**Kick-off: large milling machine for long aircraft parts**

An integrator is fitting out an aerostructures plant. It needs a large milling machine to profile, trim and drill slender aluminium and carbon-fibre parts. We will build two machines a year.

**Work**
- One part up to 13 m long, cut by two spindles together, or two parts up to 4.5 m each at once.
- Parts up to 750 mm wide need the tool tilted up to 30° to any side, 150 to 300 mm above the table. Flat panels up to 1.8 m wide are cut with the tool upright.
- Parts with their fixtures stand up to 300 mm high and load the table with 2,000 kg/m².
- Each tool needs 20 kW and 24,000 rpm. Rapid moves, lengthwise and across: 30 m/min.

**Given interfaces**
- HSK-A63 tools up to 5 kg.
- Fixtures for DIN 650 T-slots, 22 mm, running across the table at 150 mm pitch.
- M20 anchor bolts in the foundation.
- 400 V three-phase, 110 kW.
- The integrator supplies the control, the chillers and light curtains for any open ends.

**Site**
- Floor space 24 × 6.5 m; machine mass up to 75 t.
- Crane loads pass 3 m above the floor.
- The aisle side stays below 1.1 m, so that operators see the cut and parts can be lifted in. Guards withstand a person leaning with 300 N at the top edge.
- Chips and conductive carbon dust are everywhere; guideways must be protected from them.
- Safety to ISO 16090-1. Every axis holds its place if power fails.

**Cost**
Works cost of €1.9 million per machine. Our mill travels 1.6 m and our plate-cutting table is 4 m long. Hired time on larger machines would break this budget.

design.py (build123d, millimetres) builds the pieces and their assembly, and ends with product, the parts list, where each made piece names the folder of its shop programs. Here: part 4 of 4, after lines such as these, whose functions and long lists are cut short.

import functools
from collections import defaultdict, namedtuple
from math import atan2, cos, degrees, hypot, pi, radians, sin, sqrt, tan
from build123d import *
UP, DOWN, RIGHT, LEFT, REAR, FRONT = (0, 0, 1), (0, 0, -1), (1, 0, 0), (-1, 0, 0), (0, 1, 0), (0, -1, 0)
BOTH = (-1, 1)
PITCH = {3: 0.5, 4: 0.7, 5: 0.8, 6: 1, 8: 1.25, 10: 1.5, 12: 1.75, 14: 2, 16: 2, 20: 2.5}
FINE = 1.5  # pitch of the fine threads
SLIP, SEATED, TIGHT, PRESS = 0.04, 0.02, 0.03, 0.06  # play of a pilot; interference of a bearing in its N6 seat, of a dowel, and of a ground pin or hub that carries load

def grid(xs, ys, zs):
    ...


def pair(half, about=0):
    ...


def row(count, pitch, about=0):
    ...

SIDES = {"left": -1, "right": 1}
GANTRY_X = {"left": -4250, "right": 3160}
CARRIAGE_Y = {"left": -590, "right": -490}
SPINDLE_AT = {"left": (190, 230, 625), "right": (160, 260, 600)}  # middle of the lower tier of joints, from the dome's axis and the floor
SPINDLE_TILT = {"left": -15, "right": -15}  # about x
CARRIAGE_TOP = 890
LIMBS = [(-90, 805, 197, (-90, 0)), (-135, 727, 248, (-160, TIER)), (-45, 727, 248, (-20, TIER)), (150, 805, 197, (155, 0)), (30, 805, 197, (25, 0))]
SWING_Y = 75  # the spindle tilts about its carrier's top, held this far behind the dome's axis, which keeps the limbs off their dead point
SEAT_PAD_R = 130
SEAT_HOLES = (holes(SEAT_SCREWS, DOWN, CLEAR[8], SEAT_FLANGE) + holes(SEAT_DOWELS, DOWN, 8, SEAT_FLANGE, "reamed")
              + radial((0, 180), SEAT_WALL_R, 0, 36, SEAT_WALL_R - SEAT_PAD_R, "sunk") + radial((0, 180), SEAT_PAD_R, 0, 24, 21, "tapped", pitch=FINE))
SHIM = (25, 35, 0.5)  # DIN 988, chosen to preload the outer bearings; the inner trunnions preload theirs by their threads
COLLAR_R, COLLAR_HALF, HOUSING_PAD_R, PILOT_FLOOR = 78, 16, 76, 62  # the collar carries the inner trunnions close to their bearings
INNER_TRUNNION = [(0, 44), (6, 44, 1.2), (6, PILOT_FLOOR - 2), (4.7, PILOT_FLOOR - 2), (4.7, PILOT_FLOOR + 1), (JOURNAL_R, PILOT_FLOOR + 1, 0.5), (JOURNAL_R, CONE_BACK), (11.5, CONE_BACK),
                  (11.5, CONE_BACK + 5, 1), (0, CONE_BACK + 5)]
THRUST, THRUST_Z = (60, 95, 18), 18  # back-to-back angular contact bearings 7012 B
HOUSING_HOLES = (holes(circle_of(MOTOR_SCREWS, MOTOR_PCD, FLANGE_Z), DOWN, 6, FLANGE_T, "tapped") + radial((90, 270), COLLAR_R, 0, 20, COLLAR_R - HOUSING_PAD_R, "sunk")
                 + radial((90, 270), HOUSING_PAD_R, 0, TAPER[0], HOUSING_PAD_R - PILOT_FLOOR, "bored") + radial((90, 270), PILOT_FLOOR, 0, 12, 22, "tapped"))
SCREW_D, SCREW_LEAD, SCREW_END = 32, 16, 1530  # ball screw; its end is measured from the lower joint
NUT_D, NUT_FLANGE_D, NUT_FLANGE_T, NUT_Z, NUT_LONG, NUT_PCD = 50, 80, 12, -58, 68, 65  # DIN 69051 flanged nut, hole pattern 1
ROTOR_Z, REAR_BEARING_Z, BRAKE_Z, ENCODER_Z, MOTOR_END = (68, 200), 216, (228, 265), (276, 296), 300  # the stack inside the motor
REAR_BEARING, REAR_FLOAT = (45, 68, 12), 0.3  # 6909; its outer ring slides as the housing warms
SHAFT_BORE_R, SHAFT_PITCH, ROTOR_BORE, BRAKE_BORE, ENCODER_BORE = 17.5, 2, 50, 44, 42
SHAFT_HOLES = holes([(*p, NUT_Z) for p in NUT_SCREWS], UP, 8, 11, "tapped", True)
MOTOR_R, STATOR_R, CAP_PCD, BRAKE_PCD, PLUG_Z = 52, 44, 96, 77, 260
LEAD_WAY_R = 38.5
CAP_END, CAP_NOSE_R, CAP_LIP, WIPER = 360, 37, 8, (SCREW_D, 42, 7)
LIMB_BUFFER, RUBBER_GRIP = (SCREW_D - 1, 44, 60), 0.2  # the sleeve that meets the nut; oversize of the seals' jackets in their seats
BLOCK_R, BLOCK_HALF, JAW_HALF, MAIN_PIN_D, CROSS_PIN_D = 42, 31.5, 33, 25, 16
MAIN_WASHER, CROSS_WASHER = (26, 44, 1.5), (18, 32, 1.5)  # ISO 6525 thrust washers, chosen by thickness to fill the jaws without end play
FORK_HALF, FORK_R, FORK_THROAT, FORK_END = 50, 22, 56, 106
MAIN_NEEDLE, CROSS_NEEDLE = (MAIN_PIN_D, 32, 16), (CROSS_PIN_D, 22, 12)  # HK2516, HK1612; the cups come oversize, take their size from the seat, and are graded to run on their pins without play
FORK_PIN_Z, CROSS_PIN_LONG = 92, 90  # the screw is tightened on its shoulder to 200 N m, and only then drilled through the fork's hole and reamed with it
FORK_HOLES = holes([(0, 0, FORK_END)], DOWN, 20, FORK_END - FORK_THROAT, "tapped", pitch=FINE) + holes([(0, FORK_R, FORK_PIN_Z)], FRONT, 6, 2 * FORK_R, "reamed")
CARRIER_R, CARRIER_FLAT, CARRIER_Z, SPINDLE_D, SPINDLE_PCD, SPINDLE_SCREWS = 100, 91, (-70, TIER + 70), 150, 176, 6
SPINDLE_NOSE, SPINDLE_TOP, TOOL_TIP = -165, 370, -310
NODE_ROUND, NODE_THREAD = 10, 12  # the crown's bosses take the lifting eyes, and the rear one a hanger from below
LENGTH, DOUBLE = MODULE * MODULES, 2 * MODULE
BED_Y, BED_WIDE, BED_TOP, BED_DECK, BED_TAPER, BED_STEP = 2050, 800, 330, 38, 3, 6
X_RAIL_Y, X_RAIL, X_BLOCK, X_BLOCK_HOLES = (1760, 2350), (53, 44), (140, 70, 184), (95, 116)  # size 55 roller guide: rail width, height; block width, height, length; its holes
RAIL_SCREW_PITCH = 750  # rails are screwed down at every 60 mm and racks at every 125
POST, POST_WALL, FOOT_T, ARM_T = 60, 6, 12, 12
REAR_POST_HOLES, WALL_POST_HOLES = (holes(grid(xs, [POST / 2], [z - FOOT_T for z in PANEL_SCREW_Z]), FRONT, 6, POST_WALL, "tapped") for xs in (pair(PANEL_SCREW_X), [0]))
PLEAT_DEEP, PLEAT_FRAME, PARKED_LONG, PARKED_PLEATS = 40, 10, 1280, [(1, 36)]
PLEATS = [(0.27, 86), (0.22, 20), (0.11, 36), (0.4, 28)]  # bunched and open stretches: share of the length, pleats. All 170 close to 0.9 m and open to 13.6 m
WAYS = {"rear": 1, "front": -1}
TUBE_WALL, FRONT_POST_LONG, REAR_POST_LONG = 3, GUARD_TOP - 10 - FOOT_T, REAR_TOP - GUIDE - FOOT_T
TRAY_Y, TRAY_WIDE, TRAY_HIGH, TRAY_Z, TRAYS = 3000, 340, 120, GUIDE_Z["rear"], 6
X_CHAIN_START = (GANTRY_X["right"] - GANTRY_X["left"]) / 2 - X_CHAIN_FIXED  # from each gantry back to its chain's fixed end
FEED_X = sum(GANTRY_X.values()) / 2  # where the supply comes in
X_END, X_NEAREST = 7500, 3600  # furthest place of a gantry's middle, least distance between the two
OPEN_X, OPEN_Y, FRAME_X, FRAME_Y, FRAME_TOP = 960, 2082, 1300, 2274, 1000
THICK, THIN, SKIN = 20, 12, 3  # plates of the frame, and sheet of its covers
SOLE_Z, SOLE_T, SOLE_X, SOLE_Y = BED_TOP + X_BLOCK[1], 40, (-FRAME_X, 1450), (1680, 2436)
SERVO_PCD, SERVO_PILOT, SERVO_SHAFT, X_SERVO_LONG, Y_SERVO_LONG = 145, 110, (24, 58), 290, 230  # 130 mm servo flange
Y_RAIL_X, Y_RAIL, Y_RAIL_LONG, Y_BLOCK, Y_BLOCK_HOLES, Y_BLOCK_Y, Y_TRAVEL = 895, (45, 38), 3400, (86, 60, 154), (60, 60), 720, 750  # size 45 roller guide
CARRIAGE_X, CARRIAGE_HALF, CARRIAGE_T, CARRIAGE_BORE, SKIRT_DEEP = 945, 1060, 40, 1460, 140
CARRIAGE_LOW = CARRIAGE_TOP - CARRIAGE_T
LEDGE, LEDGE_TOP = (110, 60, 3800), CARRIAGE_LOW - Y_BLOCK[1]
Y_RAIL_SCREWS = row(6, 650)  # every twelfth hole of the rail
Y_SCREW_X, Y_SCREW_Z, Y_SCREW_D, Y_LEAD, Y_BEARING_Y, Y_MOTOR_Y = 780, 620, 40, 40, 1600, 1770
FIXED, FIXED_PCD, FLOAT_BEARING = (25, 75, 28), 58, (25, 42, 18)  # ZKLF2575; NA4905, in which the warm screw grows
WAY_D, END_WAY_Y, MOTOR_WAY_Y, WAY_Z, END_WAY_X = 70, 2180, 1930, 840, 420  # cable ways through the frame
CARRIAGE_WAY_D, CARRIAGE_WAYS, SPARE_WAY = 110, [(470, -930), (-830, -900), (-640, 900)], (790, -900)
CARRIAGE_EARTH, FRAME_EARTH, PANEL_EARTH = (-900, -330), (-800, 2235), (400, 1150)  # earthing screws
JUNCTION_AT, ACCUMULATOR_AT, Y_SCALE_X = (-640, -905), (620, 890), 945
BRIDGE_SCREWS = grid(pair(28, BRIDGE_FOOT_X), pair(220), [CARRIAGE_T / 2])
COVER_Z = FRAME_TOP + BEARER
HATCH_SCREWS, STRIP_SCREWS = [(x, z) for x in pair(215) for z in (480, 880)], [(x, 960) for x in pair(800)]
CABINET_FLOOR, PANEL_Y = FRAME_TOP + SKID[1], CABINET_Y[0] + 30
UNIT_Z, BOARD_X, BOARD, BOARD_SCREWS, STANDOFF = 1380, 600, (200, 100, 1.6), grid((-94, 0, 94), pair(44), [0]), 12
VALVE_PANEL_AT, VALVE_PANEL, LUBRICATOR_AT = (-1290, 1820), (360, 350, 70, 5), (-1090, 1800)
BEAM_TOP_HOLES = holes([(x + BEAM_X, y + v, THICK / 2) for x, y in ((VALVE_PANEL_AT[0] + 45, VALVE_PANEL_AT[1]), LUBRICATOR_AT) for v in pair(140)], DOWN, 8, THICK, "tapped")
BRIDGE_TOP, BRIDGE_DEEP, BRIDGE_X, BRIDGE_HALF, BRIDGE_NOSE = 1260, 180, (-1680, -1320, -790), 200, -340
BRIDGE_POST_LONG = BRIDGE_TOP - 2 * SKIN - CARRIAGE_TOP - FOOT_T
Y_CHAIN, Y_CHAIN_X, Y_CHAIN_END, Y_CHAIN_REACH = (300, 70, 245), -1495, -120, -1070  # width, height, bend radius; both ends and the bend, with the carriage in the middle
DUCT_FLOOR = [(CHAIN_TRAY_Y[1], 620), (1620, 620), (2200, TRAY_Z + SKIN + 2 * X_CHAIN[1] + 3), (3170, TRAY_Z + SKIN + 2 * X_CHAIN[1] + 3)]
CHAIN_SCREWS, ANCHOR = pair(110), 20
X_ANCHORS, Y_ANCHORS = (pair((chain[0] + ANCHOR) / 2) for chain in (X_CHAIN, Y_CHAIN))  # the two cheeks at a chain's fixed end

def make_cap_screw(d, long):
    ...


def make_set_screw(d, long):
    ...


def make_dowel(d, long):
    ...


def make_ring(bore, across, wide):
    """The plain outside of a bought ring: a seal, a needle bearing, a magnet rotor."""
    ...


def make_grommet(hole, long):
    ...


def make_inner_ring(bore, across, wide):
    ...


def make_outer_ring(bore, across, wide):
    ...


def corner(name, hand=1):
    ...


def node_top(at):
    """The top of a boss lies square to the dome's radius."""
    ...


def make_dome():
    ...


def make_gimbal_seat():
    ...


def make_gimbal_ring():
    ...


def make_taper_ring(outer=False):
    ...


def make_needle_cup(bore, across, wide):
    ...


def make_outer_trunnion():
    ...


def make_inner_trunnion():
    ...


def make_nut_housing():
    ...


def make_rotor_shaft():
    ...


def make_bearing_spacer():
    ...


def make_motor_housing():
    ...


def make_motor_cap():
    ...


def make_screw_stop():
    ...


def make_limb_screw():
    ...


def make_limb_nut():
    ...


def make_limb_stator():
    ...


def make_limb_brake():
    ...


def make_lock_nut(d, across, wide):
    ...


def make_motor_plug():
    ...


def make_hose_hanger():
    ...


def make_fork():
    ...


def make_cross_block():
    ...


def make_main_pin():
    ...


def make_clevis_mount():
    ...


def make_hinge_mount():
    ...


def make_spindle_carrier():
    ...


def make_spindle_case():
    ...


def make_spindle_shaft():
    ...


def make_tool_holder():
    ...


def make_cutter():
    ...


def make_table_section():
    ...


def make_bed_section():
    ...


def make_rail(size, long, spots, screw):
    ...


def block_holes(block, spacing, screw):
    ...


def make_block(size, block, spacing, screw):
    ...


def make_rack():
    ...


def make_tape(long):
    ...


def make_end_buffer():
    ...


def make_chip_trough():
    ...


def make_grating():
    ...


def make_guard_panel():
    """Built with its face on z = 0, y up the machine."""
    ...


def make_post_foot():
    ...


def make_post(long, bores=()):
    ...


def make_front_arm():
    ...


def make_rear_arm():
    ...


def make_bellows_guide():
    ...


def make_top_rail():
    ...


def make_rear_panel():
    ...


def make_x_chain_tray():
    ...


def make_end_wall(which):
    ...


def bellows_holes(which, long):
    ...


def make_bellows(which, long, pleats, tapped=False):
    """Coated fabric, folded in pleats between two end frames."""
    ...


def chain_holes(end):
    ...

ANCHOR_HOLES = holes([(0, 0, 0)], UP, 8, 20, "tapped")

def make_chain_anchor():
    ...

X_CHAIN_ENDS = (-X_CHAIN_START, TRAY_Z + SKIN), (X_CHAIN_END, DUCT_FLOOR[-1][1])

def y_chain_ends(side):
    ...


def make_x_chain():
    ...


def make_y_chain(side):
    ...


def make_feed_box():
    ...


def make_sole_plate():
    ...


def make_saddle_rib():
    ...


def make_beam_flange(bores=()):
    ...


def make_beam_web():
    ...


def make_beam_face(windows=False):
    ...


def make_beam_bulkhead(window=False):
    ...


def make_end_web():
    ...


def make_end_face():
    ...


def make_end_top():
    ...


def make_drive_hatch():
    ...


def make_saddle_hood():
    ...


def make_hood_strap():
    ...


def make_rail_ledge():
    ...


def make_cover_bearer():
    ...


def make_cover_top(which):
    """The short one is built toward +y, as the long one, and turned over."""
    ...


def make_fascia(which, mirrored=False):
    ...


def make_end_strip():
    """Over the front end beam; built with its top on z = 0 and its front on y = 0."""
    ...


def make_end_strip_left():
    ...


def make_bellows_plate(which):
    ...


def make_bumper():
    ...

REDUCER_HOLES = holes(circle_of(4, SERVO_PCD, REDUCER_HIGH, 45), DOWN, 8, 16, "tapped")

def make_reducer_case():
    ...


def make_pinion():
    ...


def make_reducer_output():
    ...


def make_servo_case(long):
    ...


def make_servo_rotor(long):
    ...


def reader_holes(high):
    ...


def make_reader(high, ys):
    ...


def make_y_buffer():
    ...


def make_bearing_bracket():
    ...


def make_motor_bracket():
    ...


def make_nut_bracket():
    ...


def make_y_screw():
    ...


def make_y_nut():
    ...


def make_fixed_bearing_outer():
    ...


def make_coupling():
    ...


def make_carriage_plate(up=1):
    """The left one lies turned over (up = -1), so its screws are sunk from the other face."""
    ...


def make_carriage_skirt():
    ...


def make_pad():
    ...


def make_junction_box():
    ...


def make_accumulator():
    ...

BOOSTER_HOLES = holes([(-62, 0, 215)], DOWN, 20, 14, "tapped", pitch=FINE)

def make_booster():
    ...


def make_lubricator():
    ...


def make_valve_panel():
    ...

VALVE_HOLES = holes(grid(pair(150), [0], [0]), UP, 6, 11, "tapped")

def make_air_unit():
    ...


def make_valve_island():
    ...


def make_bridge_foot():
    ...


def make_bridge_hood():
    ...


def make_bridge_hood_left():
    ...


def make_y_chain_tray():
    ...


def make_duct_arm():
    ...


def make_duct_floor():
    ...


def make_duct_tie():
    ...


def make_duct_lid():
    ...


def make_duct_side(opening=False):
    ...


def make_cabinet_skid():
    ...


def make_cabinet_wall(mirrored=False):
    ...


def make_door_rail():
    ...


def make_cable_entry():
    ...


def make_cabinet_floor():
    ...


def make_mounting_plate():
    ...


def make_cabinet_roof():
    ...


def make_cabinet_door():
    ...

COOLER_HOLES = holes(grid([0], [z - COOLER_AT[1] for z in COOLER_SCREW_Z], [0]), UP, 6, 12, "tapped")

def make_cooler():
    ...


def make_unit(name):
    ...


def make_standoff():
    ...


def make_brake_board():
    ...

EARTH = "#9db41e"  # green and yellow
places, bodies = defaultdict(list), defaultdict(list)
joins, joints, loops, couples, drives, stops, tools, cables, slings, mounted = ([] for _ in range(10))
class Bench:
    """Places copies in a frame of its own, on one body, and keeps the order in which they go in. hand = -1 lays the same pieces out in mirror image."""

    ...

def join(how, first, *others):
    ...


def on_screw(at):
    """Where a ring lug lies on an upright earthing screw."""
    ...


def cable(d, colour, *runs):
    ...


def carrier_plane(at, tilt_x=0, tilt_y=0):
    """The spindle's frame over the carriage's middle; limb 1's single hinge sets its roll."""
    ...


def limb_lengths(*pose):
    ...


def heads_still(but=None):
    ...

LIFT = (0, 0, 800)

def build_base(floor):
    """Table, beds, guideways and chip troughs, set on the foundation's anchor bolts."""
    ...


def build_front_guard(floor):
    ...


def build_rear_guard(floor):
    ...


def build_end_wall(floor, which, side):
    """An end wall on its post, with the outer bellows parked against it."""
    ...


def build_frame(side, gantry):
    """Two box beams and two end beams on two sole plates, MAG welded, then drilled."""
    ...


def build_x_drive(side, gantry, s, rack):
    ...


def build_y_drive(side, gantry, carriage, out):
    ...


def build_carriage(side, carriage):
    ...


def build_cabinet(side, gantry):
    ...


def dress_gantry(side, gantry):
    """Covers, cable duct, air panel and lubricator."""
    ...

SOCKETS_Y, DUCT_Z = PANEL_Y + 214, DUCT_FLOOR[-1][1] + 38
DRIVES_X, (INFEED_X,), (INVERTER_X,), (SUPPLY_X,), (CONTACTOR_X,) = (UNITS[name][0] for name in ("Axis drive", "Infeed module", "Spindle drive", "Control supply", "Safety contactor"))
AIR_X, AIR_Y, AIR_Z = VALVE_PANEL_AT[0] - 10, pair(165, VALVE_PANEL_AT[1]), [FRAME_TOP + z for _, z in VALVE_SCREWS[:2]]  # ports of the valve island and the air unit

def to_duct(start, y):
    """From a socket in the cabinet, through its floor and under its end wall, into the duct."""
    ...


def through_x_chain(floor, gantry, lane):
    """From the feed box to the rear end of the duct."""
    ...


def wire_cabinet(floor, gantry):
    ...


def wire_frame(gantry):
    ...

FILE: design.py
def wire_carriage(side, floor, gantry, carriage, motors, carrier):
    low, r, bend = DUCT_FLOOR[0][1] + SKIN + Y_CHAIN[1] / 2, Y_CHAIN[2], Y_CHAIN_REACH - CARRIAGE_Y[side] / 2
    (box_x, box_y), (way_x, way_y), deck = JUNCTION_AT, CARRIAGE_WAYS[2], CARRIAGE_TOP + 10

    def to_box(k):
        u, v = 16 * (k % 3), 16 * (k // 3)
        return carriage.run((-866 + u, -125, 1020 + v), (-866 + u, -260, 985 + v), (-870 + u, -600, 945 + v), (box_x - 80 + 18 * k, -780, 935), (box_x - 80 + 18 * k, box_y + 55, 930))

    def to_rear(u, v):
        return [(-850 + u, 125, 1020 + v), (-850 + u, 215, 1000 + v), (-925 + u, 340, 960 + v), (-920 + u, 600, 950 + v), (-810 + u, 810, 950 + v)]

    def to_spindle(u, v):
        """Under the carriage's plate, up inside the dome between limbs 4 and 5, and from the hanger in a slack loop."""
        eye = node_top(corner("c3")).offset(-88).origin + Vector(0, 0, CARRIAGE_TOP)
        way = [(way_x + u, way_y + v, z) for z in (930, 815)] + [(-480, 850 + u, 790 + v), (-120, 740 + u, 790 + v), (u, 660 + v, 860), (u, 600 + v, 1080), (u, eye.Y + 90, eye.Z - 28 + v),
                                                                 (u, eye.Y - 40, eye.Z + 12 + v), (u - 200, 230, 1230 + v), (u - 260, 20, 1190 + v), (u - 80, -20, 1150 + v)]
        return carriage.run(*way) + carrier.run((u - 30, v, SPINDLE_TOP + 80), (u, v, SPINDLE_TOP))

    def from_socket(x, z, k):
        return gantry.run(*to_duct((x, SOCKETS_Y, z), 2400 + 22 * k))

    def from_port(port, y):
        return gantry.run(port, (-1240, 2170, 1170), (-1235, y - 40, DUCT_Z + 5), (-1275, y, DUCT_Z), (-1340, y, DUCT_Z))

    behind = [(-700, 985, 925), (-300, 1005, deck), (300, 1010, deck)]
    to_booster = [*((x, y, z + 20) for x, y, z in behind), (450, 930, 945), (ACCUMULATOR_AT[0] - 95, ACCUMULATOR_AT[1], 950)]
    earth = [(PANEL_EARTH[0], PANEL_Y + 5, PANEL_EARTH[1]), (PANEL_EARTH[0] - 50, 2382, PANEL_EARTH[1]), *to_duct((0, 0, 0), 2382)[3:]]
    lines = [(14, "orange", from_socket(DRIVES_X[k // 2] + 12 * BOTH[k % 2], UNIT_Z - 114, k), to_box(k)) for k in range(len(LIMBS))]
    lines += [(6, "green", from_socket(DRIVES_X[3], UNIT_Z + 38, 5), to_box(5)),
              (8, EARTH, gantry.run(*earth), carriage.run((-866, -125, 990), (-866, -260, 950), on_screw((*CARRIAGE_EARTH, CARRIAGE_TOP)))),
              (10, "blue", from_port((AIR_X, AIR_Y[1], AIR_Z[0] + 10), 2335), carriage.run(*to_rear(18, -20), *to_booster))]
    spindle = [(10, "blue", from_port((AIR_X, AIR_Y[1], AIR_Z[0] - 10), 2315), (16, 0)),
               (6, "white", from_port((LUBRICATOR_AT[0] - 40, LUBRICATOR_AT[1] + 122, 1070), 2300), (0, 15)),
               (20, "orange", from_socket(INVERTER_X, UNIT_Z - 114, 6), (0, 0)),
               *((12, "blue", through_x_chain(floor, gantry, lane), spot) for lane, spot in ((-20, (-17, 0)), (-40, (0, -17))))]
    lines += [(d, colour, start, carriage.run(*to_rear(*spot)) + to_spindle(*spot)) for d, colour, start, spot in spindle]
    for (d, colour, start, end), lane in zip(lines, row(len(lines), 19)):
        x, y = Y_CHAIN_X - lane, 0.7 * lane
        turn = [(200, low), *((-r * sin(pi * k / 4), low + r - r * cos(pi * k / 4)) for k in range(5)), (200, low + 2 * r)]
        cable(d, colour, start, gantry.run((x, 2270, DUCT_Z), (x, 2190, DUCT_Z - 6), (x, 1900, 910), (x, 1610, low + 6), (x, 1400, low), (x, 400, low)),
              carriage.run(*((x, bend + dy, z) for dy, z in turn), (x, Y_CHAIN_END + 30, low + 2 * r), (x + 70, y + 30, 1150), (-1100, y, 1150), (-930, y, 1140), (-855, y, 1080)), end)
    cable(8, "black", carriage.run(*((x, y, z + 16) for x, y, z in to_booster[:0:-1]), (way_x + 90, way_y + 60, 960)), to_spindle(13, 13))

    round_rear = [(-830, -810, 930), (-900, -600, 920), (-866, -260, 925), (-866, 260, 925), (-900, 380, 920)]
    # Each motor's cable ends in a slack loop, which lets its limb nod and sway
    ways = [[(box_x + 100, box_y - 25, 935), (-430, -980, 930), (-330, -1090, deck), (-220, -1150, 855), (-100, -1160, 880)],
            [(box_x - 100, box_y - 40, 950), (-830, -965, 965), (-910, -910, 975), (-905, -805, 975), (-830, -760, 980)],
            [(box_x - 100, box_y - 25, 935), (-800, -915, 925), (-825, -905, 860), (-800, -910, 810), (-740, -920, 790), (0, -930, 790), (400, -930, 790), (470, -930, 850),
             (490, -950, 890), (560, -1040, 940), (670, -1040, 960), (730, -940, 990)],
            [(box_x - 100, box_y + 30, 935), *round_rear, (-860, 530, 990), (-850, 640, 1040), (-870, 670, 1120)],
            [(box_x - 100, box_y + 10, 945), *((x, y, z + 16) for x, y, z in round_rear[:-1]), (-925, 340, 915), (-920, 600, 915), *behind, (740, 990, deck),
             (870, 910, 910), (880, 770, 950), (870, 700, 1080)]]
    for motor, way in zip(motors if carriage.hand > 0 else [motors[k] for k in (0, 2, 1, 4, 3)], ways):
        cable(14, "black", carriage.run(*way), motor.run((0, -MOTOR_R - 95, PLUG_Z + 10), (0, -MOTOR_R - 24, PLUG_Z)))
        cable(4, "orange", motor.run((0, -43, PLUG_Z), (0, -LEAD_WAY_R, PLUG_Z - 20), (0, -LEAD_WAY_R, ROTOR_Z[1] + 6)))
        cable(3, "green", motor.run((3, -43, PLUG_Z), (3, -39, PLUG_Z + 8), (3, -38, ENCODER_Z[0])))
        cable(2, "grey", motor.run((-4, -43, PLUG_Z), (-6, -39, PLUG_Z - 6), (-12, -37, PLUG_Z - 10)))
    cable(6, "green", carriage.run((box_x + 100, box_y, 945), (-400, -940, 925), (0, -990, deck + 20), (620, -830, deck), (900, -560, deck + 10), (953, -300, deck), (953, -200, 860), (940, -110, 825), (935, -40, 825)))


def build_gantry(side, floor, racks, buffers):
    gantry = Bench(f"{side} gantry", Plane((GANTRY_X[side], 0, 0)), SIDES[side], floor.steps)
    carriage = Bench(f"{side} carriage", Plane((GANTRY_X[side], CARRIAGE_Y[side], 0)), SIDES[side], gantry.steps)
    other = "right" if side == "left" else "left"
    ends = [gantry.hand * x - GANTRY_X[side] for x in (X_END, X_NEAREST - X_END)]
    floor.joint(f"{side} X", "slide", gantry.body, gantry.point((0, 0, SOLE_Z)), RIGHT, range=sorted(ends), after={f"{other} X": SIDES[other] * X_END - GANTRY_X[other], **heads_still()})
    gantry.joint(f"{side} Y", "slide", carriage.body, (0, CARRIAGE_Y[side], CARRIAGE_LOW), REAR, range=pair(Y_TRAVEL, -CARRIAGE_Y[side]), after=heads_still())
    soles, ledge = build_frame(side, gantry)
    stops.append({"joint": f"{side} X", "at": ends[0], "between": [soles[1], buffers[side, 1]]})
    for out in BOTH:
        y_buffers = build_y_drive(side, gantry, carriage, out)
    join("glue", gantry.put("Y scale", (Y_SCALE_X, 0, LEDGE_TOP), x=REAR, travel=300), ledge)
    for s in BOTH:
        build_x_drive(side, gantry, s, racks[s][int((GANTRY_X[side] + LENGTH / 2) // DOUBLE)])
    gantry.put(f"End strip {side}", (0, -FRAME_Y - SKIN, COVER_Z + SKIN))
    gantry.screws(6, 12, [(x, -FRAME_Y - SKIN, z) for x, z in STRIP_SCREWS], FRONT)
    tray, anchors = gantry.on(floor.body), grid([-X_CHAIN_START], [TRAY_Y + y for y in X_ANCHORS], [TRAY_Z])
    tray.step([gantry.copy("X chain", (0, TRAY_Y, 0)), *(tray.copy("X chain anchor", (x, y, z + SKIN)) for x, y, z in anchors)], travel=500)
    tray.screws(8, 20, anchors, DOWN)
    plates, bumper = dress_gantry(side, gantry)
    build_cabinet(side, gantry)
    plate, bridge, motors, carrier = build_carriage(side, carriage)
    stops.extend({"joint": f"{side} Y", "at": s * Y_TRAVEL - CARRIAGE_Y[side], "between": [plate, y_buffers[s]]} for s in BOTH)
    anchors = grid([Y_CHAIN_X + x for x in Y_ANCHORS], [Y_CHAIN_END], [DUCT_FLOOR[0][1]])
    gantry.step([gantry.on(carriage.body).copy(f"Y chain {side}", (Y_CHAIN_X, 0, 0), x=FRONT), *(gantry.copy("Y chain anchor", (x, y, z + SKIN), x=FRONT) for x, y, z in anchors)], travel=600)
    gantry.screws(8, 20, anchors, DOWN, (-500, 0, 0), LIFT)
    carriage.take(f"{side} bridge", bridge, travel=400)
    carriage.screws(8, 25, [(x, y, CARRIAGE_TOP + FOOT_T) for x, y, _ in BRIDGE_SCREWS], UP, LIFT)
    carriage.screws(8, 16, [(Y_CHAIN_X + x, Y_CHAIN_END, BRIDGE_TOP) for x in CHAIN_SCREWS])
    wire_cabinet(floor, gantry)
    wire_frame(gantry)
    wire_carriage(side, floor, gantry, carriage, motors, carrier)
    return gantry, plates, bumper, ends[1]


BELLOWS_LONG = GANTRY_X["right"] - GANTRY_X["left"] - 2 * (FRAME_X + SKIN)


def build_machine():
    floor = Bench("frame")
    racks, buffers = build_base(floor)
    build_rear_guard(floor)
    gantries, plates, bumpers, nearest = zip(*(build_gantry(side, floor, racks, buffers) for side in SIDES))
    stops.extend({"joint": f"{side} X", "at": at, "between": bumpers} for side, at in zip(SIDES, nearest))
    build_front_guard(floor)
    for which, s in WAYS.items():
        bellows = floor.on(gantries[0].body).copy(f"{which.title()} bellows", (FEED_X, 0, 0), x=(s, 0, 0))
        floor.steps.append({"put": [bellows], "in_place": "opened"})  # set in folded, drawn open, and bonded to its end plates
        join("glue", bellows, *(ends[which] for ends in plates))
        slings.append([bellows, *(gantry.body for gantry in gantries)])
        for side in SIDES:
            build_end_wall(floor, which, side)
    return floor.steps


def head_move(side, *pose):
    """The five strokes that bring a spindle to a place and tilt."""
    rest = limb_lengths(SPINDLE_AT[side], SPINDLE_TILT[side])
    return {f"{side} limb {k}.slide": round(b - a, 1) for k, (a, b) in enumerate(zip(rest, limb_lengths(*pose)), 1)}


def swung(z, *tilt):
    """The spindle's pose when it tilts about its carrier's top at a height."""
    return Vector(0, SWING_Y, z) - carrier_plane((0, 0, 0), *tilt).z_dir * CARRIER_Z[1], *tilt


def gantry_move(side, x, y):
    return {f"{side} X": x, f"{side} Y": y}


def scene(seconds, turns, mover, left, right):
    move = {}
    for side, goal in zip(SIDES, (left, right)):
        move |= {f"{side} spindle": 360 * turns, **mover(side, *goal)}
    return {"move": move, "seconds": seconds}


WHITE, GREY, BLACK, MAGENTA, BLUE = "#eef1f2 paint", "#c9cdd2 paint", "#1c1d20 paint", "#a3207f paint", "#1b48b8 plastic"
PLATE, SHEET, BAR, ALLOY, ALUMINIUM = "structural steel S355", "steel DC01", "mild steel S235", "alloy steel 42CrMo4", "aluminium 6061-T6"
LIMB_MOTOR = "frameless servo motor 88 x 132, bore 50, 14.5 N m, 2000 rpm, 400 V 3 kW, with thermistor"
LIMB_BRAKE = "hollow spring-applied brake 16 N m, 24 V 20 W, 84 x 37"
LIMB_ENCODER = "hollow absolute multi-turn encoder 88 x 20, bore 42, 5 V"
LIMB_SCREW = "ball screw and preloaded nut 32 x 16, grade C3, 1460 long, with a soft stub that is drilled in its fork"
CABINET_PAINT, PLEATED = "#dcdfe3 paint", "#2e3036 plastic"
X_GUIDE, Y_GUIDE = "profile rail and roller carriages 55, flanged", "profile rail and roller carriages 45"
X_CARRIER, Y_CARRIER = "energy chain 260 x 80, R 185, with end brackets", "energy chain 300 x 70, R 245, with end brackets"
RACK_SET = "helical rack and pinion set, module 4, 20 teeth, hardened and ground"
REDUCER = "planetary reducer 140, 10 : 1, with clamp hub"
X_SERVO, Y_SERVO = (f"servo motor 130, {torque} N m, 2000 rpm, 400 V, with brake and absolute encoder" for torque in (30, 15))
Y_SCREW, FIXED_BEARING = "ball screw and preloaded nut 40 x 40, 3300 long", "flanged double-row thrust bearing ZKLF2575-2RS, 25 x 75 x 28"
MOTOR_SPINDLE = "liquid-cooled motor spindle 150, HSK-A63, 400 V 20 kW, 24000 rpm, with ceramic bearings, spring drawbar clamp and encoder"


def made(material, finish, **more):
    return {"material": material, "finish": finish, **more}


def bought(name, grams, finish="steel", material="steel", **more):
    return {"bought": name, "grams": grams, "finish": finish, "material": material, **more}


def thread(d, pitch, start, end, male=True):
    return {"male": male, "d": d, "pitch": pitch, "from": [0, 0, start], "to": [0, 0, end]}


def threads_of(bores):
    return [{"male": False, "d": b.d, "pitch": b.pitch, "from": b.at, "to": tuple(Vector(b.at) + Vector(b.way) * b.depth)} for b in bores if b.kind == "tapped"]


def in_folders(pieces):
    return {name: entry if "bought" in entry else {"folder": name.lower().replace(" ", "_"), **entry} for name, entry in pieces.items()}


def copies(name, piece):
    return [place * piece for place in places[name]]


if __name__ == "__main__":
    order = build_machine()
    assembly = Compound(children=[
        *copies("Dome", make_dome()),  # Dome
        *copies("Gimbal seat", make_gimbal_seat()),  # Gimbal seat
        *copies("Gimbal ring", make_gimbal_ring()),  # Gimbal ring
        *copies("Outer trunnion", make_outer_trunnion()),  # Outer trunnion
        *copies("Inner trunnion", make_inner_trunnion()),  # Inner trunnion
        *copies("Nut housing", make_nut_housing()),  # Nut housing
        *copies("Rotor shaft", make_rotor_shaft()),  # Rotor shaft
        *copies("Bearing spacer", make_bearing_spacer()),  # Bearing spacer
        *copies("Motor housing", make_motor_housing()),  # Motor housing
        *copies("Motor cap", make_motor_cap()),  # Motor cap
        *copies("Screw stop", make_screw_stop()),  # Screw stop
        *copies("Fork", make_fork()),  # Fork
        *copies("Cross block", make_cross_block()),  # Cross block
        *copies("Main pin", make_main_pin()),  # Main pin
        *copies("Clevis mount", make_clevis_mount()),  # Clevis mount
        *copies("Hinge mount", make_hinge_mount()),  # Hinge mount
        *copies("Spindle carrier", make_spindle_carrier()),  # Spindle carrier
        *copies("Gimbal bearing inner ring", make_taper_ring()),  # Gimbal bearing inner ring
        *copies("Gimbal bearing outer ring", make_taper_ring(outer=True)),  # Gimbal bearing outer ring
        *copies("Trunnion shim", make_ring(*SHIM)),  # Trunnion shim
        *copies("Thrust bearing inner ring", make_inner_ring(*THRUST)),  # Thrust bearing inner ring
        *copies("Thrust bearing outer ring", make_outer_ring(*THRUST)),  # Thrust bearing outer ring
        *copies("Rear bearing inner ring", make_inner_ring(*REAR_BEARING)),  # Rear bearing inner ring
        *copies("Rear bearing outer ring", make_outer_ring(*REAR_BEARING)),  # Rear bearing outer ring
        *copies("Shaft nut", make_lock_nut(60, 80, 11)),  # Shaft nut
        *copies("Shaft seal", make_ring(NUT_FLANGE_D, THRUST[1] + RUBBER_GRIP, 8)),  # Shaft seal
        *copies("Wiper", make_ring(WIPER[0], WIPER[1] + RUBBER_GRIP, WIPER[2])),  # Wiper
        *copies("Limb buffer", make_ring(*LIMB_BUFFER)),  # Limb buffer
        *copies("Encoder screw", make_set_screw(4, 8)),  # Encoder screw
        *copies("Main washer", make_ring(*MAIN_WASHER)),  # Main washer
        *copies("Cross washer", make_ring(*CROSS_WASHER)),  # Cross washer
        *copies("Hose hanger", make_hose_hanger()),  # Hose hanger
        *copies("Limb stator", make_limb_stator()),  # Limb stator
        *copies("Limb rotor", make_ring(ROTOR_BORE, 60, ROTOR_Z[1] - ROTOR_Z[0])),  # Limb rotor
        *copies("Limb brake", make_limb_brake()),  # Limb brake
        *copies("Brake hub", make_ring(BRAKE_BORE, 59.6, 33)),  # Brake hub
        *copies("Limb encoder", make_ring(60, 2 * STATOR_R - SLIP, ENCODER_Z[1] - ENCODER_Z[0])),  # Limb encoder
        *copies("Encoder disc", make_ring(ENCODER_BORE, 59.6, 16)),  # Encoder disc
        *copies("Limb screw", make_limb_screw()),  # Limb screw
        *copies("Limb nut", make_limb_nut()),  # Limb nut
        *copies("Fork pin", make_dowel(6.02, 2 * FORK_R)),  # Fork pin
        *copies("Main needle bearing", make_needle_cup(*MAIN_NEEDLE)),  # Main needle bearing
        *copies("Cross needle bearing", make_needle_cup(*CROSS_NEEDLE)),  # Cross needle bearing
        *copies("Cross pin", make_dowel(CROSS_PIN_D, CROSS_PIN_LONG)),  # Cross pin
        *copies("Dowel 8x20", make_dowel(8, 20)),  # Dowel 8x20
        *copies("Spindle case", make_spindle_case()),  # Spindle case
        *copies("Spindle shaft", make_spindle_shaft()),  # Spindle shaft
        *copies("Tool holder", make_tool_holder()),  # Tool holder
        *copies("Cutter", make_cutter()),  # Cutter
        *copies("Motor plug", make_motor_plug()),  # Motor plug
        *copies("Table section", make_table_section()),  # Table section
        *copies("Bed section", make_bed_section()),  # Bed section
        *copies("Chip trough", make_chip_trough()),  # Chip trough
        *copies("Guard panel", make_guard_panel()),  # Guard panel
        *copies("Post foot", make_post_foot()),  # Post foot
        *copies("Front post", make_post(FRONT_POST_LONG)),  # Front post
        *copies("Rear post", make_post(REAR_POST_LONG, REAR_POST_HOLES)),  # Rear post
        *copies("Wall post", make_post(FRONT_POST_LONG, WALL_POST_HOLES)),  # Wall post
        *copies("Front arm", make_front_arm()),  # Front arm
        *copies("Rear arm", make_rear_arm()),  # Rear arm
        *copies("Bellows guide", make_bellows_guide()),  # Bellows guide
        *copies("Top rail", make_top_rail()),  # Top rail
        *copies("Rear panel", make_rear_panel()),  # Rear panel
        *copies("X chain tray", make_x_chain_tray()),  # X chain tray
        *copies("Rear end wall", make_end_wall("rear")),  # Rear end wall
        *copies("Front end wall", make_end_wall("front")),  # Front end wall
        *copies("Sole plate", make_sole_plate()),  # Sole plate
        *copies("Saddle rib", make_saddle_rib()),  # Saddle rib
        *copies("Beam flange", make_beam_flange()),  # Beam flange
        *copies("Beam top", make_beam_flange(BEAM_TOP_HOLES)),  # Beam top
        *copies("Beam web", make_beam_web()),  # Beam web
        *copies("Beam face", make_beam_face()),  # Beam face
        *copies("Window face", make_beam_face(windows=True)),  # Window face
        *copies("Beam bulkhead", make_beam_bulkhead(window=True)),  # Beam bulkhead
        *copies("Beam end", make_beam_bulkhead()),  # Beam end
        *copies("End web", make_end_web()),  # End web
        *copies("End face", make_end_face()),  # End face
        *copies("End top", make_end_top()),  # End top
        *copies("Rail ledge", make_rail_ledge()),  # Rail ledge
        *copies("Cover bearer", make_cover_bearer()),  # Cover bearer
        *copies("Drive hatch", make_drive_hatch()),  # Drive hatch
        *copies("Saddle hood", make_saddle_hood()),  # Saddle hood
        *copies("Hood strap", make_hood_strap()),  # Hood strap
        *copies("Long cover top", make_cover_top("long")),  # Long cover top
        *copies("Short cover top", make_cover_top("short")),  # Short cover top
        *copies("Long fascia right", make_fascia("long")),  # Long fascia right
        *copies("Long fascia left", make_fascia("long", mirrored=True)),  # Long fascia left
        *copies("Short fascia right", make_fascia("short", mirrored=True)),  # Short fascia right
        *copies("Short fascia left", make_fascia("short")),  # Short fascia left
        *copies("End strip right", make_end_strip()),  # End strip right
        *copies("End strip left", make_end_strip_left()),  # End strip left
        *copies("Rear bellows plate", make_bellows_plate("rear")),  # Rear bellows plate
        *copies("Front bellows plate", make_bellows_plate("front")),  # Front bellows plate
        *copies("Bearing bracket", make_bearing_bracket()),  # Bearing bracket
        *copies("Motor bracket", make_motor_bracket()),  # Motor bracket
        *copies("Nut bracket", make_nut_bracket()),  # Nut bracket
        *copies("Carriage plate right", make_carriage_plate()),  # Carriage plate right
        *copies("Carriage plate left", make_carriage_plate(up=-1)),  # Carriage plate left
        *copies("Carriage skirt", make_carriage_skirt()),  # Carriage skirt
        *copies("Valve panel", make_valve_panel()),  # Valve panel
        *copies("Bridge foot", make_bridge_foot()),  # Bridge foot
        *copies("Bridge post", make_post(BRIDGE_POST_LONG)),  # Bridge post
        *copies("Bridge hood right", make_bridge_hood()),  # Bridge hood right
        *copies("Bridge hood left", make_bridge_hood_left()),  # Bridge hood left
        *copies("Y chain tray", make_y_chain_tray()),  # Y chain tray
        *copies("Duct floor", make_duct_floor()),  # Duct floor
        *copies("Duct lid", make_duct_lid()),  # Duct lid
        *copies("Duct side", make_duct_side()),  # Duct side
        *copies("Duct inlet side", make_duct_side(opening=True)),  # Duct inlet side
        *copies("Duct tie", make_duct_tie()),  # Duct tie
        *copies("Duct arm", make_duct_arm()),  # Duct arm
        *copies("Cabinet skid", make_cabinet_skid()),  # Cabinet skid
        *copies("Cabinet wall right", make_cabinet_wall()),  # Cabinet wall right
        *copies("Cabinet wall left", make_cabinet_wall(mirrored=True)),  # Cabinet wall left
        *copies("Door rail", make_door_rail()),  # Door rail
        *copies("Cabinet floor", make_cabinet_floor()),  # Cabinet floor
        *copies("Mounting plate", make_mounting_plate()),  # Mounting plate
        *copies("Cabinet roof", make_cabinet_roof()),  # Cabinet roof
        *copies("Cabinet door", make_cabinet_door()),  # Cabinet door

        *copies("Brake board", make_brake_board()),  # Brake board
        *copies("X rail", make_rail(X_RAIL, DOUBLE - 0.2, row(4, RAIL_SCREW_PITCH), 14)),  # X rail
        *copies("X block", make_block(X_RAIL, X_BLOCK, X_BLOCK_HOLES, 14)),  # X block
        *copies("Y rail", make_rail(Y_RAIL, Y_RAIL_LONG, Y_RAIL_SCREWS, 12)),  # Y rail
        *copies("Y block", make_block(Y_RAIL, Y_BLOCK, Y_BLOCK_HOLES, 10)),  # Y block
        *copies("Rack", make_rack()),  # Rack
        *copies("Pinion", make_pinion()),  # Pinion
        *copies("Reducer case", make_reducer_case()),  # Reducer case
        *copies("Reducer output", make_reducer_output()),  # Reducer output
        *copies("Reducer input", make_ring(SERVO_SHAFT[0], 59.94, 60)),  # Reducer input
        *copies("X servo case", make_servo_case(X_SERVO_LONG)),  # X servo case
        *copies("X servo rotor", make_servo_rotor(X_SERVO_LONG)),  # X servo rotor
        *copies("Y servo case", make_servo_case(Y_SERVO_LONG)),  # Y servo case
        *copies("Y servo rotor", make_servo_rotor(Y_SERVO_LONG)),  # Y servo rotor
        *copies("Y screw", make_y_screw()),  # Y screw
        *copies("Y nut", make_y_nut()),  # Y nut
        *copies("Y screw nut", make_lock_nut(25, 38, 12)),  # Y screw nut
        *copies("Fixed bearing inner ring", make_ring(FIXED[0], 40, FIXED[2])),  # Fixed bearing inner ring
        *copies("Fixed bearing outer ring", make_fixed_bearing_outer()),  # Fixed bearing outer ring
        *copies("Floating bearing inner ring", make_inner_ring(*FLOAT_BEARING)),  # Floating bearing inner ring
        *copies("Floating bearing outer ring", make_outer_ring(*FLOAT_BEARING)),  # Floating bearing outer ring
        *copies("Coupling", make_coupling()),  # Coupling
        *copies("X scale", make_tape(LENGTH - DOUBLE - 20)),  # X scale
        *copies("Y scale", make_tape(2 * Y_TRAVEL + 200)),  # Y scale
        *copies("X reader", make_reader(X_BLOCK[1] - BED_STEP - 3, pair(12))),  # X reader
        *copies("Y reader", make_reader(Y_BLOCK[1] - 3, (-12, 18))),  # Y reader
        *copies("End buffer", make_end_buffer()),  # End buffer
        *copies("Bumper", make_bumper()),  # Bumper
        *copies("Y buffer", make_y_buffer()),  # Y buffer
        *copies("Grating", make_grating()),  # Grating
        *copies("Rear bellows", make_bellows("rear", BELLOWS_LONG, PLEATS)),  # Rear bellows
        *copies("Front bellows", make_bellows("front", BELLOWS_LONG, PLEATS)),  # Front bellows
        *copies("Parked rear bellows", make_bellows("rear", PARKED_LONG, PARKED_PLEATS, True)),  # Parked rear bellows
        *copies("Parked front bellows", make_bellows("front", PARKED_LONG, PARKED_PLEATS, True)),  # Parked front bellows
        *copies("X chain", make_x_chain()),  # X chain
        *copies("Y chain left", make_y_chain("left")),  # Y chain left
        *copies("Y chain right", make_y_chain("right")),  # Y chain right
        *copies("X chain anchor", make_chain_anchor()),  # X chain anchor
        *copies("Y chain anchor", make_chain_anchor()),  # Y chain anchor
        *copies("Feed box", make_feed_box()),  # Feed box
        *copies("Junction box", make_junction_box()),  # Junction box
        *copies("Booster", make_booster()),  # Booster
        *copies("Accumulator", make_accumulator()),  # Accumulator
        *copies("Lubricator", make_lubricator()),  # Lubricator
        *copies("Air unit", make_air_unit()),  # Air unit
        *copies("Valve island", make_valve_island()),  # Valve island
        *copies("Pad", make_pad()),  # Pad
        *copies("Cooler", make_cooler()),  # Cooler
        *copies("Infeed module", make_unit("Infeed module")),  # Infeed module
        *copies("Spindle drive", make_unit("Spindle drive")),  # Spindle drive
        *copies("Axis drive", make_unit("Axis drive")),  # Axis drive
        *copies("Control supply", make_unit("Control supply")),  # Control supply
        *copies("Safety contactor", make_unit("Safety contactor")),  # Safety contactor
        *copies("Cable entry", make_cable_entry()),  # Cable entry
        *copies("Frame grommet", make_grommet(WAY_D, THICK + 2)),  # Frame grommet
        *copies("Carriage grommet", make_grommet(CARRIAGE_WAY_D, CARRIAGE_T + 2)),  # Carriage grommet
        *copies("Standoff", make_standoff()),  # Standoff
        *copies("Dowel 16x50", make_dowel(16, 50)),  # Dowel 16x50
        *copies("Screw M3x8", make_cap_screw(3, 8)),  # Screw M3x8
        *copies("Screw M4x16", make_cap_screw(4, 16)),  # Screw M4x16
        *copies("Screw M4x45", make_cap_screw(4, 45)),  # Screw M4x45
        *copies("Screw M6x12", make_cap_screw(6, 12)),  # Screw M6x12
        *copies("Screw M6x20", make_cap_screw(6, 20)),  # Screw M6x20
        *copies("Screw M6x40", make_cap_screw(6, 40)),  # Screw M6x40
        *copies("Screw M6x50", make_cap_screw(6, 50)),  # Screw M6x50
        *copies("Screw M8x16", make_cap_screw(8, 16)),  # Screw M8x16
        *copies("Screw M8x20", make_cap_screw(8, 20)),  # Screw M8x20
        *copies("Screw M8x25", make_cap_screw(8, 25)),  # Screw M8x25
        *copies("Screw M8x30", make_cap_screw(8, 30)),  # Screw M8x30
        *copies("Screw M10x40", make_cap_screw(10, 40)),  # Screw M10x40
        *copies("Screw M10x45", make_cap_screw(10, 45)),  # Screw M10x45
        *copies("Screw M10x55", make_cap_screw(10, 55)),  # Screw M10x55
        *copies("Screw M12x25", make_cap_screw(12, 25)),  # Screw M12x25
        *copies("Screw M12x30", make_cap_screw(12, 30)),  # Screw M12x30
        *copies("Screw M12x40", make_cap_screw(12, 40)),  # Screw M12x40
        *copies("Screw M12x50", make_cap_screw(12, 50)),  # Screw M12x50
        *copies("Screw M12x100", make_cap_screw(12, 100)),  # Screw M12x100
        *copies("Screw M14x50", make_cap_screw(14, 50)),  # Screw M14x50
        *copies("Screw M14x60", make_cap_screw(14, 60)),  # Screw M14x60
        *copies("Screw M16x50", make_cap_screw(16, 50)),  # Screw M16x50
        *copies("Screw M16x60", make_cap_screw(16, 60)),  # Screw M16x60
    ])

    product = {
        "name": "Twin-gantry hybrid milling robot with five-limb parallel heads",
        "yearly": 2,
        "pieces": in_folders({
            "Dome": made("ductile iron", WHITE),
            "Gimbal seat": made(ALLOY, MAGENTA, threads=threads_of(SEAT_HOLES)),
            "Gimbal ring": made(ALLOY, MAGENTA),
            "Outer trunnion": made(ALLOY, "nickel", threads=[thread(24, FINE, 110, SEAT_PAD_R - 3)]),
            "Inner trunnion": made(ALLOY, "nickel", threads=[thread(12, PITCH[12], INNER_TRUNNION[0][1], PILOT_FLOOR - 2)]),
            "Nut housing": made(ALLOY, "nickel", threads=threads_of(HOUSING_HOLES)),
            "Rotor shaft": made(ALLOY, "steel", threads=[thread(60, SHAFT_PITCH, 36, 48)] + threads_of(SHAFT_HOLES)),
            "Bearing spacer": made(ALLOY, "steel"),
            "Motor housing": made(ALUMINIUM, "anodised aluminium"),
            "Motor cap": made(ALUMINIUM, "anodised aluminium"),
            "Screw stop": made(ALLOY, "nickel", threads=[thread(12, PITCH[12], -16, -3)]),
            "Fork": made(ALLOY, "blackened steel", threads=threads_of(FORK_HOLES)),
            "Cross block": made(ALLOY, "blackened steel"),
            "Main pin": made("bearing steel 100Cr6", "ground steel"),
            "Clevis mount": made(ALLOY, "blackened steel"),
            "Hinge mount": made(ALLOY, "blackened steel"),
            "Spindle carrier": made(PLATE, "blackened steel"),
            "Gimbal bearing inner ring": bought("taper roller bearing 30203, 17 x 40 x 13.25, with sealing discs", 50),
            "Gimbal bearing outer ring": bought("taper roller bearing 30203, 17 x 40 x 13.25, with sealing discs", 25),
            "Trunnion shim": bought("shim ring DIN 988 25 x 35 x 0.5", 2),
            "Thrust bearing inner ring": bought("angular contact ball bearing 7012 B, 60 x 95 x 18, matched for preload", 190),
            "Thrust bearing outer ring": bought("angular contact ball bearing 7012 B, 60 x 95 x 18, matched for preload", 230),
            "Rear bearing inner ring": bought("ball bearing 6909-2RS, 45 x 68 x 12", 55),
            "Rear bearing outer ring": bought("ball bearing 6909-2RS, 45 x 68 x 12", 75),
            "Shaft nut": bought("precision lock nut M60 x 2", 170, threads=[thread(60, SHAFT_PITCH, 0, 11, False)]),
            "Shaft seal": bought("shaft seal 80 x 95 x 8", 30, "black rubber", "rubber NBR"),
            "Wiper": bought("wiper ring 32 x 42 x 7", 5, "black rubber", "rubber NBR"),
            "Limb buffer": bought("buffer sleeve 31 x 44 x 60, 90 Shore A", 55, "black rubber", "rubber NBR"),
            "Encoder screw": {"bought": "ISO4026 M4x8"},
            "Main washer": bought("PTFE-lined thrust washer 26 x 44 x 1.5, chosen by thickness as a shim", 11),
            "Cross washer": bought("PTFE-lined thrust washer 18 x 32 x 1.5, chosen by thickness as a shim", 6),
            "Hose hanger": bought("lined pipe hanger 60 with stud M12", 190, "zinc steel", threads=[thread(NODE_THREAD, PITCH[NODE_THREAD], -30, 0)]),
            "Limb stator": bought(LIMB_MOTOR, 2900, "copper"),
            "Limb rotor": bought(LIMB_MOTOR, 880, "nickel"),
            "Limb brake": bought(LIMB_BRAKE, 700, "blackened steel"),
            "Brake hub": bought(LIMB_BRAKE, 250),
            "Limb encoder": bought(LIMB_ENCODER, 140, "green plastic", ALUMINIUM),
            "Encoder disc": bought(LIMB_ENCODER, 90),
            "Limb screw": bought(LIMB_SCREW, 8000, "bright steel", threads=[thread(20, FINE, FORK_END - 36, FORK_END), thread(12, PITCH[12], SCREW_END, SCREW_END - 20, False)]),
            "Limb nut": bought(LIMB_SCREW, 900),
            "Fork pin": bought("grooved pin ISO 8740 6 x 44", 11),
            "Main needle bearing": bought("drawn cup needle bearing HK2516, 25 x 32 x 16, graded to its pin", 27),
            "Cross needle bearing": bought("drawn cup needle bearing HK1612, 16 x 22 x 12, graded to its pin", 12),
            "Cross pin": bought("hardened dowel pin ISO 8734 16 x 90, ground, 60 HRC", 140, "ground steel", "bearing steel 100Cr6"),
            "Dowel 8x20": {"bought": "ISO2338 8x20"},
            "Spindle case": bought(MOTOR_SPINDLE, 36000),
            "Spindle shaft": bought(MOTOR_SPINDLE, 10000),
            "Tool holder": bought("HSK-A63 shrink chuck 20 x 80", 950),
            "Cutter": bought("end mill 20 x 105, three flutes", 220),
            "Motor plug": bought("keyed hybrid motor connector M17, 630 V 20 A, with its socket M16 x 1.5", 55, "nickel", "zinc", threads=[thread(16, FINE, -7, 0)]),
            "Table section": made("cast iron", "#6f6656 steel"),
            "Bed section": made("cast iron", "#2a2d33 paint"),
            "Chip trough": made(SHEET, BLACK),
            "Guard panel": made(SHEET, WHITE),
            "Post foot": made(BAR, BLACK),
            "Front post": made(BAR, BLACK),
            "Rear post": made(BAR, BLACK),
            "Wall post": made(BAR, BLACK),
            "Front arm": made(BAR, BLACK),
            "Rear arm": made(BAR, BLACK),
            "Bellows guide": made(BAR, GREY),
            "Top rail": made(BAR, BLACK),
            "Rear panel": made(SHEET, GREY),
            "X chain tray": made(SHEET, GREY),
            "Rear end wall": made(SHEET, WHITE),
            "Front end wall": made(SHEET, WHITE),
            "Sole plate": made(PLATE, BLACK),
            "Saddle rib": made(PLATE, GREY),
            "Beam flange": made(PLATE, WHITE),
            "Beam top": made(PLATE, WHITE),
            "Beam web": made(PLATE, BLACK),
            "Beam face": made(PLATE, WHITE),
            "Window face": made(PLATE, WHITE),
            "Beam bulkhead": made(PLATE, WHITE),
            "Beam end": made(PLATE, WHITE),
            "End web": made(PLATE, BLACK),
            "End face": made(PLATE, WHITE),
            "End top": made(PLATE, WHITE),
            "Rail ledge": made(PLATE, BLACK),
            "Cover bearer": made(BAR, WHITE),
            "Drive hatch": made(SHEET, WHITE),
            "Saddle hood": made(SHEET, WHITE),
            "Hood strap": made(SHEET, BLACK),
            "Long cover top": made(SHEET, WHITE),
            "Short cover top": made(SHEET, WHITE),
            "Long fascia right": made(SHEET, WHITE),
            "Long fascia left": made(SHEET, WHITE),
            "Short fascia right": made(SHEET, WHITE),
            "Short fascia left": made(SHEET, WHITE),
            "End strip right": made(SHEET, WHITE),
            "End strip left": made(SHEET, WHITE),
            "Rear bellows plate": made(SHEET, BLACK),
            "Front bellows plate": made(SHEET, BLACK),
            "Bearing bracket": made(PLATE, "zinc steel"),
            "Motor bracket": made(PLATE, "blackened steel"),
            "Nut bracket": made(PLATE, "blackened steel"),
            "Carriage plate right": made(PLATE, "#47484b paint"),
            "Carriage plate left": made(PLATE, "#47484b paint"),
            "Carriage skirt": made(PLATE, BLACK),
            "Valve panel": made(SHEET, BLACK),
            "Bridge foot": made(BAR, BLACK),
            "Bridge post": made(BAR, BLACK),
            "Bridge hood right": made(SHEET, BLACK),
            "Bridge hood left": made(SHEET, BLACK),
            "Y chain tray": made(SHEET, BLACK),
            "Duct floor": made(SHEET, BLACK),
            "Duct lid": made(SHEET, BLACK),
            "Duct side": made(SHEET, BLACK),
            "Duct inlet side": made(SHEET, BLACK),
            "Duct tie": made(BAR, BLACK),
            "Duct arm": made(PLATE, WHITE),
            "Cabinet skid": made(BAR, CABINET_PAINT),
            "Cabinet wall right": made(SHEET, CABINET_PAINT),
            "Cabinet wall left": made(SHEET, CABINET_PAINT),
            "Door rail": made(BAR, CABINET_PAINT),
            "Cabinet floor": made(SHEET, CABINET_PAINT),
            "Mounting plate": made(BAR, CABINET_PAINT),
            "Cabinet roof": made(SHEET, CABINET_PAINT),
            "Cabinet door": made(SHEET, CABINET_PAINT),
            "Brake board": made("FR4", "green"),
            "X rail": bought(X_GUIDE, 48000, "ground steel"),
            "X block": bought(X_GUIDE, 5500, threads=threads_of(block_holes(X_BLOCK, X_BLOCK_HOLES, 14))),
            "Y rail": bought(Y_GUIDE, 41000, "ground steel"),
            "Y block": bought(Y_GUIDE, 3200, threads=threads_of(block_holes(Y_BLOCK, Y_BLOCK_HOLES, 10))),
            "Rack": bought(RACK_SET, 31000, "bright steel"),
            "Pinion": bought(RACK_SET, 1400),
            "Reducer case": bought(REDUCER, 12500, BLACK, threads=threads_of(REDUCER_HOLES)),
            "Reducer output": bought(REDUCER, 3500),
            "Reducer input": bought(REDUCER, 1000),
            "X servo case": bought(X_SERVO, 17000, BLACK),
            "X servo rotor": bought(X_SERVO, 5300),
            "Y servo case": bought(Y_SERVO, 11000, BLACK),
            "Y servo rotor": bought(Y_SERVO, 3900),
            "Y screw": bought(Y_SCREW, 30000, "bright steel", threads=[thread(25, FINE, -Y_BEARING_Y - 44, -Y_BEARING_Y - 24)]),
            "Y nut": bought(Y_SCREW, 2400),
            "Y screw nut": bought("precision lock nut M25 x 1.5", 55, threads=[thread(25, FINE, 0, 12, False)]),
            "Fixed bearing inner ring": bought(FIXED_BEARING, 160),
            "Fixed bearing outer ring": bought(FIXED_BEARING, 560),
            "Floating bearing inner ring": bought("needle roller bearing NA4905-2RS, 25 x 42 x 18", 30),
            "Floating bearing outer ring": bought("needle roller bearing NA4905-2RS, 25 x 42 x 18", 50),
            "Coupling": bought("bellows coupling with clamp hubs, 60 N m, bores 24", 520, "aluminium", ALUMINIUM),
            "X scale": bought("absolute magnetic scale tape 10 x 2, self-adhesive, 18 m", 1700),
            "Y scale": bought("absolute magnetic scale tape 10 x 2, self-adhesive, 1.7 m", 160),
            "X reader": bought("absolute scale read head with limit sensors, 24 V, tall", 250, "aluminium", ALUMINIUM, threads=threads_of(reader_holes(X_BLOCK[1] - BED_STEP - 3))),
            "Y reader": bought("absolute scale read head with limit sensors, 24 V", 280, "aluminium", ALUMINIUM, threads=threads_of(reader_holes(Y_BLOCK[1] - 3))),
            "End buffer": bought("hydraulic end buffer 70 x 80 on its foot", 12000, BLACK),
            "Bumper": bought("hydraulic buffer 70 x 40, 1500 J, flanged", 9000, BLACK),
            "Y buffer": bought("end stop with polyurethane buffer, size 45", 2000, BLACK),
            "Grating": bought("galvanised bar grating 3000 x 500 x 30", 46000, "zinc steel"),
            "Rear bellows": bought("way cover bellows of coated fabric with stiffeners, rear", 18000, PLEATED, "fabric"),
            "Front bellows": bought("way cover bellows of coated fabric with stiffeners, front", 16000, PLEATED, "fabric"),
            "Parked rear bellows": bought("way cover bellows of coated fabric with end frames, rear end", 6000, PLEATED, "fabric", threads=threads_of(bellows_holes("rear", PARKED_LONG))),
            "Parked front bellows": bought("way cover bellows of coated fabric with end frames, front end", 5500, PLEATED, "fabric", threads=threads_of(bellows_holes("front", PARKED_LONG))),
            "X chain": bought(X_CARRIER, 30000, "black plastic", "PA6-GF30", threads=threads_of(chain_holes(X_CHAIN_ENDS[1]))),
            "Y chain left": bought(Y_CARRIER, 12000, "black plastic", "PA6-GF30", threads=threads_of(chain_holes(y_chain_ends("left")[1]))),
            "Y chain right": bought(Y_CARRIER, 12000, "black plastic", "PA6-GF30", threads=threads_of(chain_holes(y_chain_ends("right")[1]))),
            "X chain anchor": bought(X_CARRIER, 80, "black plastic", "PA6-GF30", threads=threads_of(ANCHOR_HOLES)),
            "Y chain anchor": bought(Y_CARRIER, 80, "black plastic", "PA6-GF30", threads=threads_of(ANCHOR_HOLES)),
            "Feed box": bought("supply connection box 400 V 200 A with main switch, fuses, earth bar, emergency stop button, and couplings for air and water", 45000, GREY),
            "Junction box": bought("connector box with keyed sockets for five motors and a read head, 630 V", 1900, "#6b6f55 paint", ALUMINIUM),
            "Booster": bought("air-oil booster for tool release, with valve block", 9000, "aluminium", ALUMINIUM, threads=threads_of(BOOSTER_HOLES)),
            "Accumulator": bought("diaphragm accumulator 0.5 l, M20 x 1.5", 2200, "#1b55c8 paint", threads=[thread(20, FINE, -12, 0)]),
            "Lubricator": bought("central lubrication pump 24 V with tank, for oil", 3000, "white plastic", "PA6"),
            "Air unit": bought("air filter, regulator and oiler, 0.6 MPa", 2200, "#3a3c40 paint", ALUMINIUM, threads=threads_of(VALVE_HOLES)),
            "Valve island": bought("pneumatic valve island, six stations, 24 V", 2000, "#55585e paint", ALUMINIUM, threads=threads_of(VALVE_HOLES)),
            "Pad": bought("self-adhesive polyurethane pad 150 x 56 x 10", 100, BLUE, "TPU"),
            "Cooler": bought("enclosure cooling unit 400 V 500 W", 22000, CABINET_PAINT, threads=threads_of(COOLER_HOLES)),
            "Infeed module": bought("drive infeed module 400 V 55 kW, 600 V link", 15000, GREY, ALUMINIUM),
            "Spindle drive": bought("spindle inverter 600 V 60 A with safe torque off", 13000, GREY, ALUMINIUM),
            "Axis drive": bought("double servo amplifier 600 V 2 x 18 A, 54 A peak, with safe torque off", 7500, GREY, ALUMINIUM),
            "Control supply": bought("power supply 400 V to 24 V 20 A, with circuit breakers and bus coupler", 2200, GREY, ALUMINIUM),
            "Safety contactor": bought("two-channel safety relay with line contactor 400 V 95 A", 3000, "grey plastic", "PA6-GF30 V0"),
            "Cable entry": bought("self-adhesive brush cable entry 344 x 88", 70, "black plastic", "PA6"),
            "Frame grommet": bought("grommet for a 70 hole", 20, "black rubber", "rubber NBR"),
            "Carriage grommet": bought("grommet for a 110 hole", 55, "black rubber", "rubber NBR"),
            "Standoff": bought("male-female hexagon standoff M3 x 12 + 6, brass", 2.5, "brass", "brass C360", threads=[thread(3, PITCH[3], -6, 0), thread(3, PITCH[3], STANDOFF, STANDOFF - 8, False)]),
            "Dowel 16x50": {"bought": "ISO2338 16x50"},
            "Screw M3x8": {"bought": "ISO4762 M3x8"},
            "Screw M4x16": {"bought": "ISO4762 M4x16"},
            "Screw M4x45": {"bought": "ISO4762 M4x45"},
            "Screw M6x12": {"bought": "ISO4762 M6x12"},
            "Screw M6x20": {"bought": "ISO4762 M6x20"},
            "Screw M6x40": {"bought": "ISO4762 M6x40"},
            "Screw M6x50": {"bought": "ISO4762 M6x50"},
            "Screw M8x16": {"bought": "ISO4762 M8x16"},
            "Screw M8x20": {"bought": "ISO4762 M8x20"},
            "Screw M8x25": {"bought": "ISO4762 M8x25"},
            "Screw M8x30": {"bought": "ISO4762 M8x30"},
            "Screw M10x40": {"bought": "ISO4762 M10x40"},
            "Screw M10x45": {"bought": "ISO4762 M10x45"},
            "Screw M10x55": {"bought": "ISO4762 M10x55"},
            "Screw M12x25": {"bought": "ISO4762 M12x25"},
            "Screw M12x30": {"bought": "ISO4762 M12x30"},
            "Screw M12x40": {"bought": "ISO4762 M12x40"},
            "Screw M12x50": {"bought": "ISO4762 M12x50"},
            "Screw M12x100": {"bought": "ISO4762 M12x100"},
            "Screw M14x50": {"bought": "ISO4762 M14x50"},
            "Screw M14x60": {"bought": "ISO4762 M14x60"},
            "Screw M16x50": {"bought": "ISO4762 M16x50"},
            "Screw M16x60": {"bought": "ISO4762 M16x60"},
        }),
        "tolerances": {"together": [["Carriage plate right", "Dome"], ["Carriage plate left", "Dome"], ["Dome", "Gimbal seat"]]},
        "bodies": bodies,
        "joins": joins,
        "joints": joints,
        "loops": loops,
        "couples": couples,
        "stops": stops,
        "drives": drives,
        "tools": tools,
        "slings": slings,  # the fabric bellows between the gantries
        # Rails of each gantry. The CNC with its console and the chillers stand by themselves; their lines end at the feed box.
        #   400 V three-phase, 90 A, fused in the feed box: black cable in the X chain, safety contactor, infeed module; from before the contactor, the control supply and the cooler.
        #   600 V link, 92 A: infeed module, a red and a black jumper of 25 mm2 (and a grey one for 24 V and the bus), spindle drive and the five double axis drives.
        #   24 V, 20 A: control supply, grey leads, safety relay and drives (5 A), lubricator (2 A), valve island (1 A), and through the brake board nine brakes of 0.83 A.
        #   Earth: the feed cable's core to the mounting plate's screw, and from there to the frame's and the carriage's; the feed box to the rear fence. Table, beds and aisle guard lie on the foundation's earth.
        # Each motor has one hybrid cable for power, earth, brake, thermistor and encoder:
        #   axis drives 1 to 3: limbs 1 to 5 (7 A, 18 A peak), orange in the Y chain, connector box, black loop to each motor plug;
        #   axis drive 4: both Y servos (10 A, 28 A peak), orange through the frame, and the Y read head, green in the Y chain;
        #   axis drive 5: both X servos (18 A, 48 A peak), orange through the frame, and both X read heads (green);
        #   spindle drive: spindle, its encoder and clamp sensors (45 A), orange in the Y chain and slack under the dome.
        # Hoses: cooling water from the feed box through both chains to the spindle, and back (blue); air at 0.6 MPa from the feed box through the air unit and the valve island
        #   to the spindle's seal and to the booster (blue); the booster's oil to the tool release (black); the lubricator's oil to the spindle's bearings (white). Guides and nuts are greased.
        # The cabinet's losses, about 1 kW, leave by the cooler and the walls; the spindle's by the water.
        # The stop buttons of feed box and console open both channels of each safety relay (blue cable, with the bus): the drives brake, the contactor drops, and the board's relay lets all brakes close.
        # The bed's open ends need light curtains in that circuit; they stand on the shop's floor and are left out
        "cables": cables,
        "order": order,
        "show": [
            scene(1.8, 2, gantry_move, (500, 300), (900, 900)),
            scene(0.7, 3, head_move, [(-200, -150, 480)], swung(790, 0, 30)),
            scene(0.9, 5, head_move, [(200, -150, 480)], swung(790, 0, -30)),
            scene(0.7, 6, head_move, swung(790, -30, 0), swung(790, 30, 0)),
            scene(2.2, 10, gantry_move, (-700, 900), (-500, 200)),
        ],
        "carries": [{"on": ["Table section-20"], "newtons": 22400}],  # 2,000 kg a square metre
        "spec": {"grams": 67_000_000, "volts": 400, "watts": 110_000},
        "stands": False,
        "mounted": mounted,
    }
